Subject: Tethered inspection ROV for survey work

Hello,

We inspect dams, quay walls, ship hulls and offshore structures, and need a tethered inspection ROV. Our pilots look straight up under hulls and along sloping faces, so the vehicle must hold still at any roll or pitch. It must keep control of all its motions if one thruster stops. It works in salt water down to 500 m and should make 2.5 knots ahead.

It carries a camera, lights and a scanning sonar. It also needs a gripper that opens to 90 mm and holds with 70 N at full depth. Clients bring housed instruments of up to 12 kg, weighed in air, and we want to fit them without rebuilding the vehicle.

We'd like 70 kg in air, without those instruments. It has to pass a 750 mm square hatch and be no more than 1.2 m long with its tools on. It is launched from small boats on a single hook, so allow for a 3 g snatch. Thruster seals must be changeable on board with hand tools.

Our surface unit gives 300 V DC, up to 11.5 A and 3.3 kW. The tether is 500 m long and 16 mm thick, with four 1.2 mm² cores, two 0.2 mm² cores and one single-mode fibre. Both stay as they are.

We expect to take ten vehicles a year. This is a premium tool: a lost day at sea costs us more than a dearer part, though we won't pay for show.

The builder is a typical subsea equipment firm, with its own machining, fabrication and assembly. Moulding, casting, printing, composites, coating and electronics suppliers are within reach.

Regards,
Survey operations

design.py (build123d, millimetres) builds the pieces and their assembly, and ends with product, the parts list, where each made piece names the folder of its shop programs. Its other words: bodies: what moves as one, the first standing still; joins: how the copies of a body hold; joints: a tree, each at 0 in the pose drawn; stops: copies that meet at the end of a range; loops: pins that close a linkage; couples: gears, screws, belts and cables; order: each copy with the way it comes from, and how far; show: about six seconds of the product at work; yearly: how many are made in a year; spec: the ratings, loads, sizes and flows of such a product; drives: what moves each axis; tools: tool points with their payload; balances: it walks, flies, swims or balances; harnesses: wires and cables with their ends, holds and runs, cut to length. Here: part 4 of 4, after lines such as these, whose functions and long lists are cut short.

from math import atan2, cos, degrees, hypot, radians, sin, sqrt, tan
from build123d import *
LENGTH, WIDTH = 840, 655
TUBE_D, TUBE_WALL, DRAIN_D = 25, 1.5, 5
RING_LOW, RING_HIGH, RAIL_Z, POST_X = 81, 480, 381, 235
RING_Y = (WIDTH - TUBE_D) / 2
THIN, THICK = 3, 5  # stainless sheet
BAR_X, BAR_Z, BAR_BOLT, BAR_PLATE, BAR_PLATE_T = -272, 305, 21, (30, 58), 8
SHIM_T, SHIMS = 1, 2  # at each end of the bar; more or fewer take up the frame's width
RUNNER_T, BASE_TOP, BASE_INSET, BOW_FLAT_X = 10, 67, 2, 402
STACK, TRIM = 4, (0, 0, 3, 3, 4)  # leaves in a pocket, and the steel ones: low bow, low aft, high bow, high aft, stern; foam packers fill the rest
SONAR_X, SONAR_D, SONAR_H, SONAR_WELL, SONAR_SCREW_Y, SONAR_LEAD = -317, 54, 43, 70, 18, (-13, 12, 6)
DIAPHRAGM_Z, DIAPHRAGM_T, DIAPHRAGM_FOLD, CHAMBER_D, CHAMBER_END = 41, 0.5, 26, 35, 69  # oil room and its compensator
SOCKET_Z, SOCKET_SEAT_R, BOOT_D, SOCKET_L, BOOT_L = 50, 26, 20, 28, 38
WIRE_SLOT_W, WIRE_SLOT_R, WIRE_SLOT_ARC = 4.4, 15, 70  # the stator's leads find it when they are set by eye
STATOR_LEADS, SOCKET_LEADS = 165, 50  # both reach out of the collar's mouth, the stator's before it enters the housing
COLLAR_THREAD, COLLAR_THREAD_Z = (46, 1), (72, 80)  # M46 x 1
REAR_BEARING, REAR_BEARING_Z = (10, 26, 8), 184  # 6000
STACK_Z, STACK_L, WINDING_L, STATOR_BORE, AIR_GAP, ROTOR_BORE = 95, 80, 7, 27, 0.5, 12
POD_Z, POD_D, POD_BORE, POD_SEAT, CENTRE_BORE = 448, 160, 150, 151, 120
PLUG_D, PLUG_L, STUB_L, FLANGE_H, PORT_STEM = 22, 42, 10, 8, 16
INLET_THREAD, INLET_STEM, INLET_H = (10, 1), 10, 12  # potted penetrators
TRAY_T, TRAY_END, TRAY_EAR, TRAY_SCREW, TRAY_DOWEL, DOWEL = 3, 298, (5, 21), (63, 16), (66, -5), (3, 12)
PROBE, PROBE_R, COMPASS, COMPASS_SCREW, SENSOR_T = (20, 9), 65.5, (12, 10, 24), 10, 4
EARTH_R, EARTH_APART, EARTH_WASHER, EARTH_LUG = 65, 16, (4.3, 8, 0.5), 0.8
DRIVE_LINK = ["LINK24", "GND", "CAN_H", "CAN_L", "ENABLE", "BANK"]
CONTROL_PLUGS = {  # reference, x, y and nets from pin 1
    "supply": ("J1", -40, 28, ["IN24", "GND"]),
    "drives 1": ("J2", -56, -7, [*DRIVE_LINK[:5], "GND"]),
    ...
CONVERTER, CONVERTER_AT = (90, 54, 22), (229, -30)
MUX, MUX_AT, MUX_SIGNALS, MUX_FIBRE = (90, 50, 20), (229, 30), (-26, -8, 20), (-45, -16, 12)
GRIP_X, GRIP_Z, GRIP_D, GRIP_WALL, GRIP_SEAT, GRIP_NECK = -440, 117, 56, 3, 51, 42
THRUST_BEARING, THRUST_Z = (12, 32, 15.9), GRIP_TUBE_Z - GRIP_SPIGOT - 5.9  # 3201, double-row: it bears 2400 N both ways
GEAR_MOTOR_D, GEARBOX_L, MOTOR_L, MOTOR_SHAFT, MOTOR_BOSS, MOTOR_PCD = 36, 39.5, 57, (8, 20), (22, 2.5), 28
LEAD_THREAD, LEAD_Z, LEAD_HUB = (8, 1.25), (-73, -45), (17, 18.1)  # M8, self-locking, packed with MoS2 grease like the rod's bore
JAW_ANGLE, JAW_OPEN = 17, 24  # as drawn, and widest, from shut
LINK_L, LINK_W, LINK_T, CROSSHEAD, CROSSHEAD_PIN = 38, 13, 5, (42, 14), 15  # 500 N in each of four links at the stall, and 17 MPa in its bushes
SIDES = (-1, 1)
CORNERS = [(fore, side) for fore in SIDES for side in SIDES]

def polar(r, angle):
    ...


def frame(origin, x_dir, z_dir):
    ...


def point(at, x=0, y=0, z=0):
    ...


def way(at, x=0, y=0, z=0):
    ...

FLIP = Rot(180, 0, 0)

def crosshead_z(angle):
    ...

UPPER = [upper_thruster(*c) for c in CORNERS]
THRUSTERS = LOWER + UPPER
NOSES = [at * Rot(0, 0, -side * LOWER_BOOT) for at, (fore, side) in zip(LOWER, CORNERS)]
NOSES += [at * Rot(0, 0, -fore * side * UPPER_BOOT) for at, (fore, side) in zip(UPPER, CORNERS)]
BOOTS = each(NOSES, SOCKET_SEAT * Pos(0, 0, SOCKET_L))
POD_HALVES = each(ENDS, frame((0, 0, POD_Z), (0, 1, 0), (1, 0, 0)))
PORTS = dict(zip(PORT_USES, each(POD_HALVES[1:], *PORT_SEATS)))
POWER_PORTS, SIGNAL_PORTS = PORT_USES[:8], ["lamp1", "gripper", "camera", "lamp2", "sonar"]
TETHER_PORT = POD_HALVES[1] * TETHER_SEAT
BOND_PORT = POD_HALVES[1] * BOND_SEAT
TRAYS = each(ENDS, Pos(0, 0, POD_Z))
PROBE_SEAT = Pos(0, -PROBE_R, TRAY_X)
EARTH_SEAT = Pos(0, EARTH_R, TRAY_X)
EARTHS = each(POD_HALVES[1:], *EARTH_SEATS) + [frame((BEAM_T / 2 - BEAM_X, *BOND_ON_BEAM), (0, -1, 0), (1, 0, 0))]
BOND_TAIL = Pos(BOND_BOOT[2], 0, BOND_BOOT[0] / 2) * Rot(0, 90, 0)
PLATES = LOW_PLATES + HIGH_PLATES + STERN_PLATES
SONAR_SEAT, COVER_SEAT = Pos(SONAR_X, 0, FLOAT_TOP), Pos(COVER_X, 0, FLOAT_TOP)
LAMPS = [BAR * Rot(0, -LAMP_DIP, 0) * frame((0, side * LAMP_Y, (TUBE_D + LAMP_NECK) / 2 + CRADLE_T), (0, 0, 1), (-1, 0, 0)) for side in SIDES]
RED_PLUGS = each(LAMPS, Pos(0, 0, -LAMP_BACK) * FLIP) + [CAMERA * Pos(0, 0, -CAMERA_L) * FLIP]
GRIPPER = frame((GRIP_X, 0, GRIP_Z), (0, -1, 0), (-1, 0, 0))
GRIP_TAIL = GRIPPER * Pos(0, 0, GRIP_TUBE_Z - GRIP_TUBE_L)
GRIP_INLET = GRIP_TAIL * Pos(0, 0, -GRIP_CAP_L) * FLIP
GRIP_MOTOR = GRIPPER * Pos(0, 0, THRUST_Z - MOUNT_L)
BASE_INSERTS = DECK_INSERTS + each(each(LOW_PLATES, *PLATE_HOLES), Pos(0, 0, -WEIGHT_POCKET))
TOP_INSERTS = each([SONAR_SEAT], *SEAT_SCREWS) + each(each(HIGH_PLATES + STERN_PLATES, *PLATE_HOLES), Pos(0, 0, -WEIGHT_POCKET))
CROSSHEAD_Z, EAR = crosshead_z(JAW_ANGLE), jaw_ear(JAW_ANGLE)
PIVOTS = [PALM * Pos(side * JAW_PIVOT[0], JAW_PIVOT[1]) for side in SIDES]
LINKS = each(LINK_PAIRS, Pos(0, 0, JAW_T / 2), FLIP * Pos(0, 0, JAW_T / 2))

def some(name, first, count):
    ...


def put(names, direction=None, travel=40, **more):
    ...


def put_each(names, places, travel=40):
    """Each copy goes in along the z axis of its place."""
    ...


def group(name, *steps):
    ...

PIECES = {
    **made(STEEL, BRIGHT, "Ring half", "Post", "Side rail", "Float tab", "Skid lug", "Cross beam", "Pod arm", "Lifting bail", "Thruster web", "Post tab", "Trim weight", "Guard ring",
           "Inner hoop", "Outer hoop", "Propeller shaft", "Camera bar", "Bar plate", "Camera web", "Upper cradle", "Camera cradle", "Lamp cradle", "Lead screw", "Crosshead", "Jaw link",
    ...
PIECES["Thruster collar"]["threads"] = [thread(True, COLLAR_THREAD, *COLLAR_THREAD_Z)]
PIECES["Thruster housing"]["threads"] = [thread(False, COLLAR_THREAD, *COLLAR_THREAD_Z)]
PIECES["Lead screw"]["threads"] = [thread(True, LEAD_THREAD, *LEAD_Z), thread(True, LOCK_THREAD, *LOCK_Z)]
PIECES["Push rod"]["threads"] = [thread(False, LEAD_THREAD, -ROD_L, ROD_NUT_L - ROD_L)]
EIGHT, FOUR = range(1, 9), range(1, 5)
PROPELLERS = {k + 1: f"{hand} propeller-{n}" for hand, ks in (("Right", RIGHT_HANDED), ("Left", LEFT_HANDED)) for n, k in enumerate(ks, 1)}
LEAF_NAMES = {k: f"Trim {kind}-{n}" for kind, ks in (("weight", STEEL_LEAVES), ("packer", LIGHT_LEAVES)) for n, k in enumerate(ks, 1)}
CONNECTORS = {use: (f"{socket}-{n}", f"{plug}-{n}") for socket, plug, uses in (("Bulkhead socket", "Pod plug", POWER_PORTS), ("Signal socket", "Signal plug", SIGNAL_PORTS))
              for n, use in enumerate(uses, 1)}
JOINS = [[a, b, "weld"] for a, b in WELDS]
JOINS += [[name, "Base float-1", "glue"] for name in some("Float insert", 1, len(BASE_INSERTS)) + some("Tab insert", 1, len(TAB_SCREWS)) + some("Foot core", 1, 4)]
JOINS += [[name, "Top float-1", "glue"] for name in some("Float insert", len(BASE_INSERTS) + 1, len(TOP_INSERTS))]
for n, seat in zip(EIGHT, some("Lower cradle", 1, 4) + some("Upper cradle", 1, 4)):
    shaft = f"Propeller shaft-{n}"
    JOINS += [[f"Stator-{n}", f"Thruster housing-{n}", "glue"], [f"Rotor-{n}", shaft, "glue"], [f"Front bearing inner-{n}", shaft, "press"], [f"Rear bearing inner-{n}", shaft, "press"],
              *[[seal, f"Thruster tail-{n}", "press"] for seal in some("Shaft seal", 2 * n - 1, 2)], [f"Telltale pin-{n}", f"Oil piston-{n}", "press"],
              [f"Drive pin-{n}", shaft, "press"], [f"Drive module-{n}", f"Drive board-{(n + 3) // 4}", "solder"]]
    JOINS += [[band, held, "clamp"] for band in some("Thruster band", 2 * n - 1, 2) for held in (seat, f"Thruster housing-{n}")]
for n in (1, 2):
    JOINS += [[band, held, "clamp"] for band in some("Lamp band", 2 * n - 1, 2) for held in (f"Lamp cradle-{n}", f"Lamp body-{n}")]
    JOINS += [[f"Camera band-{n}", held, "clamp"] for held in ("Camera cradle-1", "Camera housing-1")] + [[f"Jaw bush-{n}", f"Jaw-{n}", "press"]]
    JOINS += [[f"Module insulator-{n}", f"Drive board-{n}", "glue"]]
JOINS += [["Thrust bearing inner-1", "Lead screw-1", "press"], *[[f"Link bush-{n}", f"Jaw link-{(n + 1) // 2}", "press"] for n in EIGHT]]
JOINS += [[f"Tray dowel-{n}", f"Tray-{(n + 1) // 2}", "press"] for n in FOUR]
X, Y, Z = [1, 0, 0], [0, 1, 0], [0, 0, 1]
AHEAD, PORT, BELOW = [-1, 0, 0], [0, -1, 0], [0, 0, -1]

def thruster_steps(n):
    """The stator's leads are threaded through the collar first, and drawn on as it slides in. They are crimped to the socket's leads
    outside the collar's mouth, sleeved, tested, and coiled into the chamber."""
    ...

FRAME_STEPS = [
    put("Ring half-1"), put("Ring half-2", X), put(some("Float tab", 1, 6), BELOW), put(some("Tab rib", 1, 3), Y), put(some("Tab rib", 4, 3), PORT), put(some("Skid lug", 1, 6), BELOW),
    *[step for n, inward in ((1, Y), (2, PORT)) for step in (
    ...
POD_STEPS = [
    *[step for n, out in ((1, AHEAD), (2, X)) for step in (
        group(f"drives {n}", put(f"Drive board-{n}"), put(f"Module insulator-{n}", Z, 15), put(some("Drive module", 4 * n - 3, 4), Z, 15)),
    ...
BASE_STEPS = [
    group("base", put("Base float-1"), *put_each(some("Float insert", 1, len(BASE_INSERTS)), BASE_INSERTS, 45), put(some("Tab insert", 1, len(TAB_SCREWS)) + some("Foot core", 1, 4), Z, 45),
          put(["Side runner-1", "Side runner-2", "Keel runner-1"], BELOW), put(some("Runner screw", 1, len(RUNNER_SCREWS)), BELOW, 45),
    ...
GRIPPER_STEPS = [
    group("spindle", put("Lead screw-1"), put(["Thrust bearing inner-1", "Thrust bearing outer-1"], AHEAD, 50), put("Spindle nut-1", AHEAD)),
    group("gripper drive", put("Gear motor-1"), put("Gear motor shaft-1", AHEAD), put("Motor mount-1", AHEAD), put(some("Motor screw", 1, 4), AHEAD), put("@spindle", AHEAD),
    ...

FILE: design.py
TOP_STEPS = [
    group("top", put("Top float-1"), *put_each(some("Float insert", len(BASE_INSERTS) + 1, len(TOP_INSERTS)), TOP_INSERTS, 45)),
    put("@top", Z, 170), put(some("Float sleeve", 1, 4), Z, 102), put(some("Float washer", 1, 4), Z, 22), put(some("Float bolt", 1, 4), Z, 115),
    *[put(f"@thruster {n + 4}", way(at, z=1), 360) for n, at in zip(FOUR, UPPER)],
    put(some("Thruster band", 9, 8), in_place="opened"), put("Seat cover-1", Z), put(some("Seat screw", 1, 4), Z),
]
SONAR_STEPS = [  # its cable is drawn up through the well and plugged in before the seat goes down
    group("sonar", put("Sonar seat-1"), put("Sonar-1", Z), put(some("Sonar screw", 1, 2), BELOW, 20)),
    group("guard", put("Guard ring-1"), put("Inner hoop-1", Z), put("Outer hoop-1", Z)),
    put("@sonar", Z), put("@guard", Z, 50), put(some("Guard screw", 1, 4), Z),
]
CAMERA_STEPS = [
    group("camera bar", put("Camera bar-1"), put("Bar plate-1", PORT), put("Bar plate-2", Y), put("Camera web-1", BELOW), put("Camera cradle-1", BELOW), put(some("Lamp cradle", 1, 2), Z),
          put(["Camera housing-1", "Camera dome-1", "Camera block-1"], BELOW),
          put(some("Camera band", 1, 2), in_place="opened"), put(["Lamp band-1", "Lamp band-3"], way(LAMPS[0], z=-1), 15), put(["Lamp band-2", "Lamp band-4"], way(LAMPS[0], z=1), 15),
          *[put([f"Lamp body-{n}", f"Lamp glass-{n}", f"Lamp bezel-{n}", f"Lamp LED-{n}"], way(LAMPS[0], z=1), 70) for n in (1, 2)]),
    put("@camera bar", AHEAD, 290), *[put(shim, AHEAD) for shim in some("Bar shim", 1, 2 * SHIMS)], put(some("Bar screw", 1, 2), PORT, 15), put(some("Bar screw", 3, 2), Y, 15),
]
ORDER = [
    *FRAME_STEPS, *POD_STEPS, *BASE_STEPS, *GRIPPER_STEPS, *[step for n in EIGHT for step in thruster_steps(n)],
    *[put(f"@thruster {n}", path=[[0, 0, 55], [0, -side * 30, 0], [fore * 450, 0, 0]]) for n, (fore, side) in zip((1, 2), CORNERS)], put("@thruster 3", Z), put("@thruster 4", Z),
    put(some("Thruster band", 1, 8), in_place="opened"), *CAMERA_STEPS, *TOP_STEPS,
    *[step for k, at in enumerate(PLATES) for step in (
        *[put(LEAF_NAMES[STACK * k + leaf], way(at, z=1), 25) for leaf in range(STACK)], put(f"Side plate-{k + 1}", way(at, z=1), 20), put(some("Plate screw", 2 * k + 1, 2), way(at, z=1), 45))],
    *[put(f"Thruster plug-{n}", path=[way(at, z=12), way(at, x=35), way(at, x=45, z=-12), [0, 0, 60]]) for n, at in zip(FOUR, BOOTS)], *put_each(some("Thruster plug", 5, 4), BOOTS[4:], 14),
    *put_each(some("Red plug", 1, 3), RED_PLUGS, 14), *[put(plug, way(PORTS[use], z=1), 14) for use, (_, plug) in CONNECTORS.items()], *SONAR_STEPS,
]

# ---- Electrics
# 300 V DC, 11.5 A: from the surface supply through the tether's socket, one pair of cores to each drive board. Each pair bears all that the supply can give;
#   the controller caps each board at 5.75 A. The socket's contacts are finger-safe, and the boards bleed their capacitors.
#   Each thruster: 5 A fuse, sensorless drive module, socket's leads, blue cable, stator's leads; 2.5 A a phase; the drive trips after 10 s at the peak of 4 A. There are no brakes, encoders or fans.
# 24 V, 8 A: converter, behind a 2 A fuse on the aft drive board, by wires that bear its current limit to a 6.3 A fuse on the control board. From there, behind 2 A fuses:
#   two lamps (1.25 A, a MOSFET each), camera (0.25 A), sonar, multiplexer and the drives' isolated logic (0.2 A each); behind 3 A, the gripper's DRV8871.
#   It stalls at 1 A: 1700 N on the rod, of which the sea takes 570 N at 500 m; 125 N at the tips, 80 N at that depth. The controller times the stroke,
#   halves the speed before each end, and backs off with 2 A for 0.2 s, so the screw can't stay wedged.
# 5 V, 0.5 A and 3.3 V: regulators on the control board, for controller, inertial unit, a leak probe on the floor of each can (LEAK),
#   the depth sensor (I2C), whose own converter resolves a centimetre, and the compass (I2C), which sits under the pod's crown, 80 mm from the nearest 300 V track.
# Commands, video and sonar: multiplexer, one fibre to the tether's electro-optical socket. The drives hang on CAN. Each RS-485 socket of the control board has a TVS array.
# Earth: the supply floats and is watched at the surface. The tether's earth core goes to a screw of its own in the pod, from the pod by each thruster's cable
#   to its stator, and from a second screw inside the pod through a potted penetrator to a moulded stainless terminal on the frame, so that no copper is wet.
#   Water in a thruster trips the surface's insulation monitor. 0.6 kg of zinc on frame and pod guards all that is so joined for 2700 hours; the gripper has its own anode.
# Stop: a latching button at the surface opens the 300 V; ENABLE falls when the link or the controller fails, or a probe is wet.
BLUE_D, BLACK_D = 7, 6
BESIDE, BESIDE_TWO = (TUBE_D + BLUE_D) / 2 + 0.3, TUBE_D / 2 + BLUE_D  # a tied cable's middle from the tube's
PHASES = [("U", "brown"), ("V", "black"), ("W", "grey")]
COLOURS = ["red", "black", "yellow", "brown", "white", "blue", "orange", "violet"]
AMPS = {"supply": 4.5, "lamp1": 1.25, "lamp2": 1.25, "gripper": 1, "camera": 0.25, "sonar": 0.2, "multiplexer": 0.2, "drives 1": 0.2, "drives 2": 0.2, "depth": 0.01,
        "leak 1": 0.01, "leak 2": 0.01, "compass": 0.01}
CENTRE_OPEN, POD_WIRED, ALL_PLUGGED = "Earth screw-1", "Tray screw-4", f"Signal plug-{len(SIGNAL_PORTS)}"


def end(on, by, at, z=0, **more):
    """Wires leave along the z axis of a place."""
    return {"on": on, "by": by, "at": point(at, z=z), "out": way(at, z=1), "row": way(at, x=1), **more}


def socket_leads(use):
    return end(CONNECTORS[use][0], "lead", PORTS[use] * FLIP, PORT_STEM, pitch=1.8)


def pod_plug(use, by):
    return end(CONNECTORS[use][0], by, PORTS[use], FLANGE_H + PLUG_L, drawn=CONNECTORS[use][1], keyed="numbered sleeve")


def header(board, ref, threaded=False):
    """A socket's leads come in through its port and get their plug while the centre is still open; they are plugged in once the trays are on."""
    return {"board": board, "ref": ref, "keyed": "numbered sleeve", "fitted_in_place": threaded, "after": POD_WIRED}


def in_pod(*points):
    return [[x, y, POD_Z + z] for x, y, z in points]


def control_wires(use, far, length, *points):
    """From the control board to one socket or unit."""
    ref, _, _, nets = CONTROL_PLUGS[use]
    nets = [*nets[:-1], f"{nets[-1]}>{DRIVE_LINK[-1]}"] if "board" in far else nets
    size = "AWG16" if use == "supply" else "AWG24"
    return {"name": f"Pod {use}", "after": CENTRE_OPEN if use in PORTS else POD_WIRED, "ends": {"a": header("Control board-1", ref, use in CONNECTORS), "b": far},
            "runs": [{"via": ["a", length, *in_pod(*points), "b"], "cover": "twisted"}],
            "wires": [[net, f"a.{k}", f"b.{k}", f"{size} PTFE {COLOURS[k - 1]}", AMPS[use] if k < 3 else 0.01] for k, net in enumerate(nets, 1)]}


def screened(harness):
    """Its wires become the cores of one cable, whose screen joins GND at the board."""
    cores = [[net, f"{k}", f"{k}", COLOURS[k - 1], amps] for k, (net, *_, amps) in enumerate(harness["wires"], 1)]
    return {**harness, "runs": [run["via"] for run in harness["runs"]], "wires": [], "cables": [{"kind": f"{len(cores)}x0.14 screened cable", "from": "a", "to": "b", "cores": cores}]}


def phase_wires(name, after, a, b, via, channel):
    return {"name": name, "after": after, "ends": {"a": a, "b": b}, "runs": [{"via": ["a", *via, "b"], "cover": "twisted"}],
            "wires": [[f"{net}{channel}", f"a.{k}", f"b.{k}", f"AWG20 PTFE 600 V {colour}", 2.5] for k, (net, colour) in enumerate(PHASES, 1)]}


def stator_wires(n, nose):
    """The leads of stator and socket meet in crimped splices under oil-proof shrink sleeves; the slack lies coiled round them."""
    slot = [point(nose, -WIRE_SLOT_R, 0, z) for z in (COLLAR_THREAD_Z[1], CHAMBER_END)]
    coil = [point(nose, *polar(13.5, 230 + 60 * k), CHAMBER_END - 5 - 0.9 * k) for k in range(9)]
    loop = [point(nose, 0, -12, SOCKET_Z), point(nose, -11, -7, SOCKET_Z + 2)]
    cores = [(net, colour, 2.5) for net, colour in PHASES] + [("PE", "green-yellow", 0)]
    halves = [("Stator", "Thruster socket", frame((-17, 0, STACK_Z - WINDING_L), Y, BELOW), 1, [STATOR_LEADS, *slot, *coil]),
              ("Thruster socket", "Stator", frame((SOCKET_SEAT_R - 7, 0, SOCKET_Z), Y, AHEAD), -1, [SOCKET_LEADS, *loop])]
    return [{"name": f"{name} {n}", "after": f"Stator-{n}", "runs": [["unit", *via, "splice"]],
             "ends": {"unit": end(f"{name}-{n}", "lead", nose * at, pitch=1.5),
                      "splice": {"by": "splice", "at": point(nose, 0, 0, SOCKET_Z + 5), "along": way(nose, x=out), "row": way(nose, y=1), "pitch": 3,
                                 "fitted_in_place": True, "mates": f"{other} {n}.splice"}},
             "wires": [[net, f"unit.{k}", f"splice.{k}", f"AWG20 PTFE 600 V {colour}", amps] for k, (net, colour, amps) in enumerate(cores, 1)]} for name, other, at, out, via in halves]


def earth_lug(n, out, **more):
    return {"on": f"Earth screw-{n}", "by": "ring M4", "at": point(EARTHS[n - 1], z=EARTH_WASHER[2]), "out": out, "row": way(EARTHS[n - 1], z=1), **more}


def thruster_ends(n):
    return {f"pod{n}": pod_plug(f"T{n}", "M12 power 4"), f"motor{n}": end(f"Thruster socket-{n}", "M12 power 4", BOOTS[n - 1], BOOT_L, drawn=f"Thruster plug-{n}")}


def thruster_cable(n):
    return {"kind": "4x0.75 blue PUR cable 600 V", "d": BLUE_D, "from": f"pod{n}", "to": f"motor{n}",
            "cores": [*[[net, f"{k}", f"{k}", colour, 2.5] for k, (net, colour) in enumerate(PHASES, 1)], ["PE", "4", "4", "green-yellow", 0]]}


def unit_cable(use, colour, d):
    nets = CONTROL_PLUGS[use][3]
    return {"kind": f"{len(nets)}x0.5 {colour} PUR cable, twisted pairs", "d": d, "from": "pod", "to": use,
            "cores": [[net, f"{k}", f"{k}", COLOURS[k - 1], AMPS[use] if k < 3 else 0.01] for k, net in enumerate(nets, 1)]}


def tie(tube, x, y, z, along):
    return {"tie": tube, "at": [x, y, z], "along": along}


CONVERTER_TOP, MUX_SEAT = TRAYS[1] * Pos(*CONVERTER_AT, TRAY_T / 2 + CONVERTER[2] - 6), TRAYS[1] * Pos(*MUX_AT, TRAY_T / 2)
PROBE_LEADS = PROBE_SEAT * frame((-7, PROBE[1] / 2, SENSOR_T / 2), X, Y)
GRIPPER_COIL = [point(GRIP_TAIL, *polar(19, 90 * k), 325 - 18 * k) for k in range(16)]  # the leads reach through the tube before it goes on
HARNESSES = [
    {"name": "Pod tether", "after": CENTRE_OPEN,
     "ends": {"tether": end("Tether socket-1", "lead", TETHER_PORT * FLIP, PORT_STEM, pitch=2.2), "bow": header("Drive board-1", "J1", True), "aft": header("Drive board-2", "J1", True),
              "fibre": end("Multiplexer-1", "LC", MUX_SEAT * frame(MUX_FIBRE, Y, AHEAD), after=POD_WIRED), "earth": earth_lug(1, BELOW, fitted_in_place=True)},
     "holds": {"fork": {"at": point(TETHER_PORT, z=-PORT_STEM - 18), "along": Z}},
     "runs": [["tether", 18, "fork"], {"via": ["fork", 172, *in_pod((25, 0, -28), (-20, 0, -42), (-60, 0, -38)), "bow"], "cover": "twisted"}, {"via": ["fork", 85, "aft"], "cover": "twisted"},
              ["fork", 156, *in_pod((55, 5, -2), (115, 14, 14)), "fibre"], ["fork", 132, *in_pod((55, -8, -10), (85, -10, 12)), "earth"]],
     "wires": [[net, f"tether.{2 * k + pin}", f"{board}.{pin}", f"AWG16 PTFE 600 V {COLOURS[pin - 1]}", 5.75] for k, board in enumerate(("bow", "aft")) for pin, net in ((1, "+300V"), (2, "HV_RTN"))]
     + [["PE", "tether.5", "earth.1", "AWG16 PTFE 600 V green-yellow"]],
     "cables": [{"kind": "single-mode fibre", "d": 0.9, "from": "tether", "to": "fibre"}]},
    {"name": "Pod bond", "after": CENTRE_OPEN, "ends": {"inlet": end("Bond penetrator-1", "lead", BOND_PORT * FLIP, INLET_STEM), "earth": earth_lug(2, BELOW, fitted_in_place=True)},
     "runs": [["inlet", 180, *in_pod((-15, 46, 10), (60, 42, 18), (88, 24, 26)), "earth"]], "wires": [["PE", "inlet.1", "earth.1", "AWG14 PTFE 600 V green-yellow"]]},
    {"name": "Frame bond", "after": "Earth screw-3",
     "ends": {"pod": end("Bond penetrator-1", "mould", BOND_PORT, INLET_H), "frame": end("Bond terminal-1", "mould", EARTHS[2] * Pos(0, 0, EARTH_WASHER[2]) * BOND_TAIL)},
     "runs": [["pod", 160, "frame"]], "cables": [{"kind": "1x2.5 water-blocked black PUR cable", "from": "pod", "to": "frame", "cores": [["PE", "1", "1", "green-yellow", 0]]}]},
    {"name": "Pod converter", "after": POD_WIRED, "ends": {"a": header("Drive board-2", "J6"), "b": end("Converter-1", "lead", CONVERTER_TOP * frame((CONVERTER[0] / 2, 0, 0), Y, X), pitch=3)},
     "runs": [["a", 75, *in_pod((315, -24, -3)), "b"]], "wires": [[net, f"a.{k}", f"b.{k}", f"AWG22 PTFE 600 V {COLOURS[k - 1]}", 0.75] for k, net in ((1, "AUX"), (2, "HV_RTN"))]},
    control_wires("supply", end("Converter-1", "lead", CONVERTER_TOP * frame((-CONVERTER[0] / 2, 0, 0), Y, AHEAD), pitch=3), 370, (-140, -26, 48), (0, -22, 40), (130, -28, 22)),
    control_wires("multiplexer", end("Multiplexer-1", "JST XH 8", MUX_SEAT * frame(MUX_SIGNALS, Y, Z)), 410, (-140, 13, 50), (0, 10, 44), (175, 20, 50)),
    screened(control_wires("depth", end("Depth sensor-1", "JST PH 4", PORTS["depth"] * FLIP, PORT_STEM), 300, (-130, 28, 54), (-20, 18, 40), (38, -6, -5))),
    control_wires("leak 1", end("Leak probe-1", "lead", POD_HALVES[0] * PROBE_LEADS, pitch=1.5), 235, (-195, 40, 42), (-120, 36, 28), (-90, 22, 0), (-92, 10, -40)),
    control_wires("leak 2", end("Leak probe-2", "lead", POD_HALVES[1] * PROBE_LEADS, pitch=1.5), 420, (-200, 27, 52), (-100, 30, 36), (30, 20, 25), (85, -8, -10), (92, -8, -42)),
    control_wires("compass", end("Compass-1", "lead", POD_HALVES[0] * EARTH_SEAT, COMPASS[2], pitch=1.5), 160, (-230, 18, 56), (-160, 2, 64)),
    control_wires("drives 1", header("Drive board-1", "J7"), 200, (-95, 8, 12), (-78, 8, -20), (-100, 8, -44), (-145, 2, -46)),
    control_wires("drives 2", header("Drive board-2", "J7"), 400, (-140, -8, 48), (-30, -4, 34), (20, 4, 5), (60, 9, -38), (145, 2, -46)),
    control_wires("lamp1", socket_leads("lamp1"), 145, (-80, -36, 16), (-52, -27, -15)),
    control_wires("lamp2", socket_leads("lamp2"), 145, (-80, 36, 16), (-52, 27, -15)),
    control_wires("gripper", socket_leads("gripper"), 185, (-50, -24, 17), (-18, -14, -12)),
    control_wires("sonar", socket_leads("sonar"), 185, (-50, 22, 17), (-18, 14, -12)),
    control_wires("camera", socket_leads("camera"), 215, (-30, -14, 20), (12, -17, -10)),
    {"name": "Gripper motor", "after": "Mount screw-4",
     "ends": {"a": end("Gear motor-1", "spade 2.8", GRIP_MOTOR * FLIP, GEARBOX_L + MOTOR_L + 6, pitch=24), "b": end("Gripper penetrator-1", "lead", GRIP_INLET * FLIP, INLET_STEM, pitch=3)},
     "runs": [{"via": ["a", 620, *GRIPPER_COIL, "b"], "cover": "twisted"}], "wires": [[net, f"a.{k}", f"b.{k}", f"AWG22 silicone {COLOURS[k - 1]}", 1] for k, net in enumerate(CONTROL_PLUGS["gripper"][3], 1)]},
    {"name": "Camera", "after": ALL_PLUGGED, "ends": {"pod": pod_plug("camera", "M12 8"), "camera": end("Camera housing-1", "M12 8", RED_PLUGS[2], PLUG_L, drawn="Red plug-3")},
     "runs": [["pod", 280, [12, -104, 290], [-10, -65, 238], [-60, -12, 219], "camera"]], "cables": [unit_cable("camera", "black", BLUE_D)]},
    {"name": "Gripper", "after": ALL_PLUGGED, "ends": {"pod": pod_plug("gripper", "M12 4"), "gripper": end("Gripper penetrator-1", "mould", GRIP_INLET, INLET_H)},
     "holds": {f"tape{k}": {"by": "tape", "on": "Gripper tube-1", "at": [x, -(GRIP_D + BLACK_D) / 2, GRIP_Z - 4], "along": X} for k, x in enumerate((-20, 90), 1)},
     "cables": [unit_cable("gripper", "black", BLACK_D)],
     "runs": [["pod", 312, [-30, -108, 285], [-75, -70, 180], [-62, -38, 126], "tape1", 110.5, "tape2", 250, [180, -62, 92], [240, -50, 92], [232, -8, 112], "gripper"]]},
    {"name": "Sonar", "after": ALL_PLUGGED, "ends": {"pod": pod_plug("sonar", "M12 4"), "sonar": end("Sonar-1", "M8 4", SONAR_SEAT * Pos(SONAR_LEAD[0], 0, THICK) * FLIP, SONAR_LEAD[2])},
     "holds": {"bar": tie("Camera bar-1", BAR_X, 75, BAR_Z + BESIDE, PORT)},
     "runs": [["pod", 338, [-40, 110, 300], [-150, 125, 308], [-245, 120, 320], "bar", 397, [-285, 20, 326], [-320, -45, 345], [-352, -60, 400], [-352, -25, 470], [-346, -4, 535], "sonar"]], "cables": [unit_cable("sonar", "black", BLACK_D)]},
]
for n, (fore, side), nose in zip(EIGHT, 2 * CORNERS, NOSES):
    channel = ((1, 2) if fore * side < 0 else (4, 3))[n > 4]
    HARNESSES += [
        phase_wires(f"Pod thruster {n}", CENTRE_OPEN, header(f"Drive board-{(3 + fore) // 2}", f"J{channel + 1}", True), socket_leads(f"T{n}"), [120 if n > 4 else 85], channel),
        *stator_wires(n, nose)]
for n, side, name in ((1, -1, "Port"), (2, 1, "Starboard")):
    slant, ring = BESIDE / sqrt(2), side * RING_Y
    HARNESSES += [
        {"name": f"{name} bow lower", "after": ALL_PLUGGED, "ends": thruster_ends(n), "cables": [thruster_cable(n)],
         "holds": {"rail": tie(f"Side rail-{n}", -140, ring - side * slant, RAIL_Z + slant, AHEAD),
                   **{f"post{k}": tie(f"Post-{n}", slant - POST_X, ring - side * slant, z, BELOW) for k, z in enumerate((345, 256), 1)},
                   "post3": tie(f"Post-{n}", -POST_X, ring - side * BESIDE, 135, BELOW)},
         "runs": [[f"pod{n}", 228, [-58, side * 200, 388], [-88, side * 275, 394], "rail", 115, [-200, side * 299, 385], "post1", 89.5, "post2", 122, "post3",
                   172, [-250, side * 286, 86], [-280, side * 260, 75], [-300, side * 222, 78], f"motor{n}"]]},
        {"name": f"{name} bow upper", "after": ALL_PLUGGED, "ends": thruster_ends(n + 4), "cables": [thruster_cable(n + 4)],
         "runs": [[f"pod{n + 4}", 285, [-35, side * 195, 370], [-125, side * 258, 360], f"motor{n + 4}"]]},
        {"name": f"{name} aft", "after": ALL_PLUGGED, "ends": thruster_ends(n + 2) | thruster_ends(n + 6), "cables": [thruster_cable(n + 2), thruster_cable(n + 6)],
         "holds": {**{f"rail{k}": tie(f"Side rail-{n}", x, ring - side * 8, RAIL_Z - 18, AHEAD) for k, x in enumerate((14, -64), 1)},
                   **{f"ring{k}": tie("Ring half-4", x, ring, RING_HIGH - below, X) for k, (x, below) in enumerate(((8, BESIDE_TWO), (72, BESIDE_TWO), (148, BESIDE)), 1)},
                   **{f"post{k}": tie(f"Post-{n + 2}", POST_X, ring - side * BESIDE, z, BELOW) for k, z in enumerate((409, 300, 165), 1)}},
         "runs": [[f"pod{n + 2}", 236, [68, side * 200, 372], [62, side * 280, 363], "rail1", 78.5, "rail2", 222, [-108, side * 290, 400], [-72, side * 303, 453], "ring1", 64.5, "ring2",
                   76.5, "ring3", 121, [215, side * 303, 452], "post1", 109.5, "post2", 135.5, "post3", 165, [228, side * 297, 100], [196, side * 293, 78], f"motor{n + 2}"],
                  [f"pod{n + 6}", 228, [45, side * 200, 375], [50, side * 275, 365], "rail1"],
                  ["ring2", 200, [115, side * 298, 435], [130, side * 278, 385], [165, side * 263, 368], f"motor{n + 6}"]]},
        {"name": f"{name} lamp", "after": ALL_PLUGGED, "cables": [unit_cable(f"lamp{n}", "blue", BLUE_D)],
         "ends": {"pod": pod_plug(f"lamp{n}", "M12 4"), f"lamp{n}": end(f"Lamp body-{n}", "M12 4", RED_PLUGS[n - 1], PLUG_L, drawn=f"Red plug-{n}")},
         "runs": [["pod", 280, [-56, side * 130, 318], [-95, side * 200, 332], [-160, side * 233, 356], f"lamp{n}"]]}]

STROKE = [crosshead_z(JAW_OPEN) - CROSSHEAD_Z, crosshead_z(0) - CROSSHEAD_Z]
SCREW_TURN = [mm * 360 / LEAD_THREAD[1] for mm in STROKE]

product = {
    "name": "Eight-thruster inspection ROV",
    "yearly": 10,
    "pieces": PIECES,
    "bodies": {
        "vehicle": ["Ring half-1"],
        **{f"propeller {n}": [PROPELLERS[n], *[f"{name}-{n}" for name in ("Propeller shaft", "Rotor", "Front bearing inner", "Rear bearing inner", "Drive pin", "Propeller washer", "Propeller nut")]] for n in EIGHT},
        "lead screw": ["Lead screw-1", "Gear motor shaft-1", "Set screw-1", "Thrust bearing inner-1", "Spindle nut-1"],
        "push rod": ["Push rod-1", "Crosshead-1", "Rod screw-1", *[f"Link {part}-{n}" for n in (1, 3) for part in ("pin", "washer", "nut")]],
        **{f"jaw {n}": [f"Jaw-{n}", f"Jaw bush-{n}", *[f"Link {part}-{2 * n}" for part in ("pin", "washer", "nut")]] for n in (1, 2)},
        **{f"link {n}": [f"Jaw link-{n}", *some("Link bush", 2 * n - 1, 2)] for n in FOUR},
    },
    "joins": JOINS,
    "joints": [
        *[{"name": f"thruster {n}", "type": "hinge", "on": "vehicle", "moves": f"propeller {n}", "at": point(at, z=REAR_BEARING_Z), "axis": way(at, z=1)} for n, at in zip(EIGHT, THRUSTERS)],
        {"name": "grip", "type": "hinge", "on": "vehicle", "moves": "lead screw", "at": point(GRIPPER, z=THRUST_Z), "axis": X, "range": SCREW_TURN},
        {"name": "rod", "type": "slide", "on": "vehicle", "moves": "push rod", "at": point(GRIPPER), "axis": AHEAD, "range": STROKE},
        *[{"name": f"jaw {n}", "type": "hinge", "on": "vehicle", "moves": f"jaw {n}", "at": point(at), "axis": [0, 0, -side], "range": [-JAW_ANGLE, JAW_OPEN - JAW_ANGLE]}
          for n, at, side in zip((1, 2), PIVOTS, SIDES)],
        *[{"name": f"link {n}", "type": "hinge", "on": "push rod", "moves": f"link {n}", "at": point(at, z=LINK_T / 2), "axis": Z} for n, at in zip(FOUR, LINKS)],
    ],
    "loops": [{"between": [f"link {n}", f"jaw {(n + 1) // 2}"], "at": point(at, LINK_L, 0, LINK_T / 2), "axis": Z} for n, at in zip(FOUR, LINKS)],
    "couples": [{"follows": "rod", "drive": "grip", "ratio": LEAD_THREAD[1] / 360, "between": ["Push rod-1", "Lead screw-1"]}],
    "stops": [{"joint": "rod", "at": STROKE[0], "between": ["Crosshead-1", "Jaw carrier-1"]}, {"joint": "grip", "at": SCREW_TURN[1], "between": ["Jaw-1", "Jaw-2"]}],
    "drives": [
        *[{"joint": f"thruster {n}", "by": [f"Stator-{n}", f"Rotor-{n}"], "rated": 1.6, "peak": 2.6, "speed": 4500 * 6} for n in EIGHT],
        {"joint": "grip", "by": ["Gear motor-1", "Gear motor shaft-1"], "rated": 1.5, "peak": 3, "speed": 110 * 6},
    ],
    "tools": [{"on": "Base float-1", "at": [100, 0, BASE_TOP], "payload_kg": 12}],  # in air, on the four inserts round this point; 5.5 kg in water in place of the trim weights, and 6.9 kg with the reserve
    "balances": True,  # it swims: 80.2 litres, 1.3 kg light in sea water and 0.9 kg at 500 m, with the centre of buoyancy 3 mm plumb above the centre of mass
    "order": ORDER,
    "harnesses": HARNESSES,
    "show": [
        {"light": True, "seconds": 0.5},
        {"move": {**{f"thruster {n}": 720 for n in EIGHT}, "grip": SCREW_TURN[0]}, "seconds": 2, "steady": True},
        {"move": {**{f"thruster {n}": 1080 for n in EIGHT}, "grip": SCREW_TURN[1]}, "seconds": 4.2},
        {"move": {f"thruster {n}": 0 for n in EIGHT}, "seconds": 1.5, "steady": True},
    ],
    "spec": {"size": [None, WIDTH, 670], "grams": 70000, "volts": 300, "watts": 3300, "ip": 68},
}
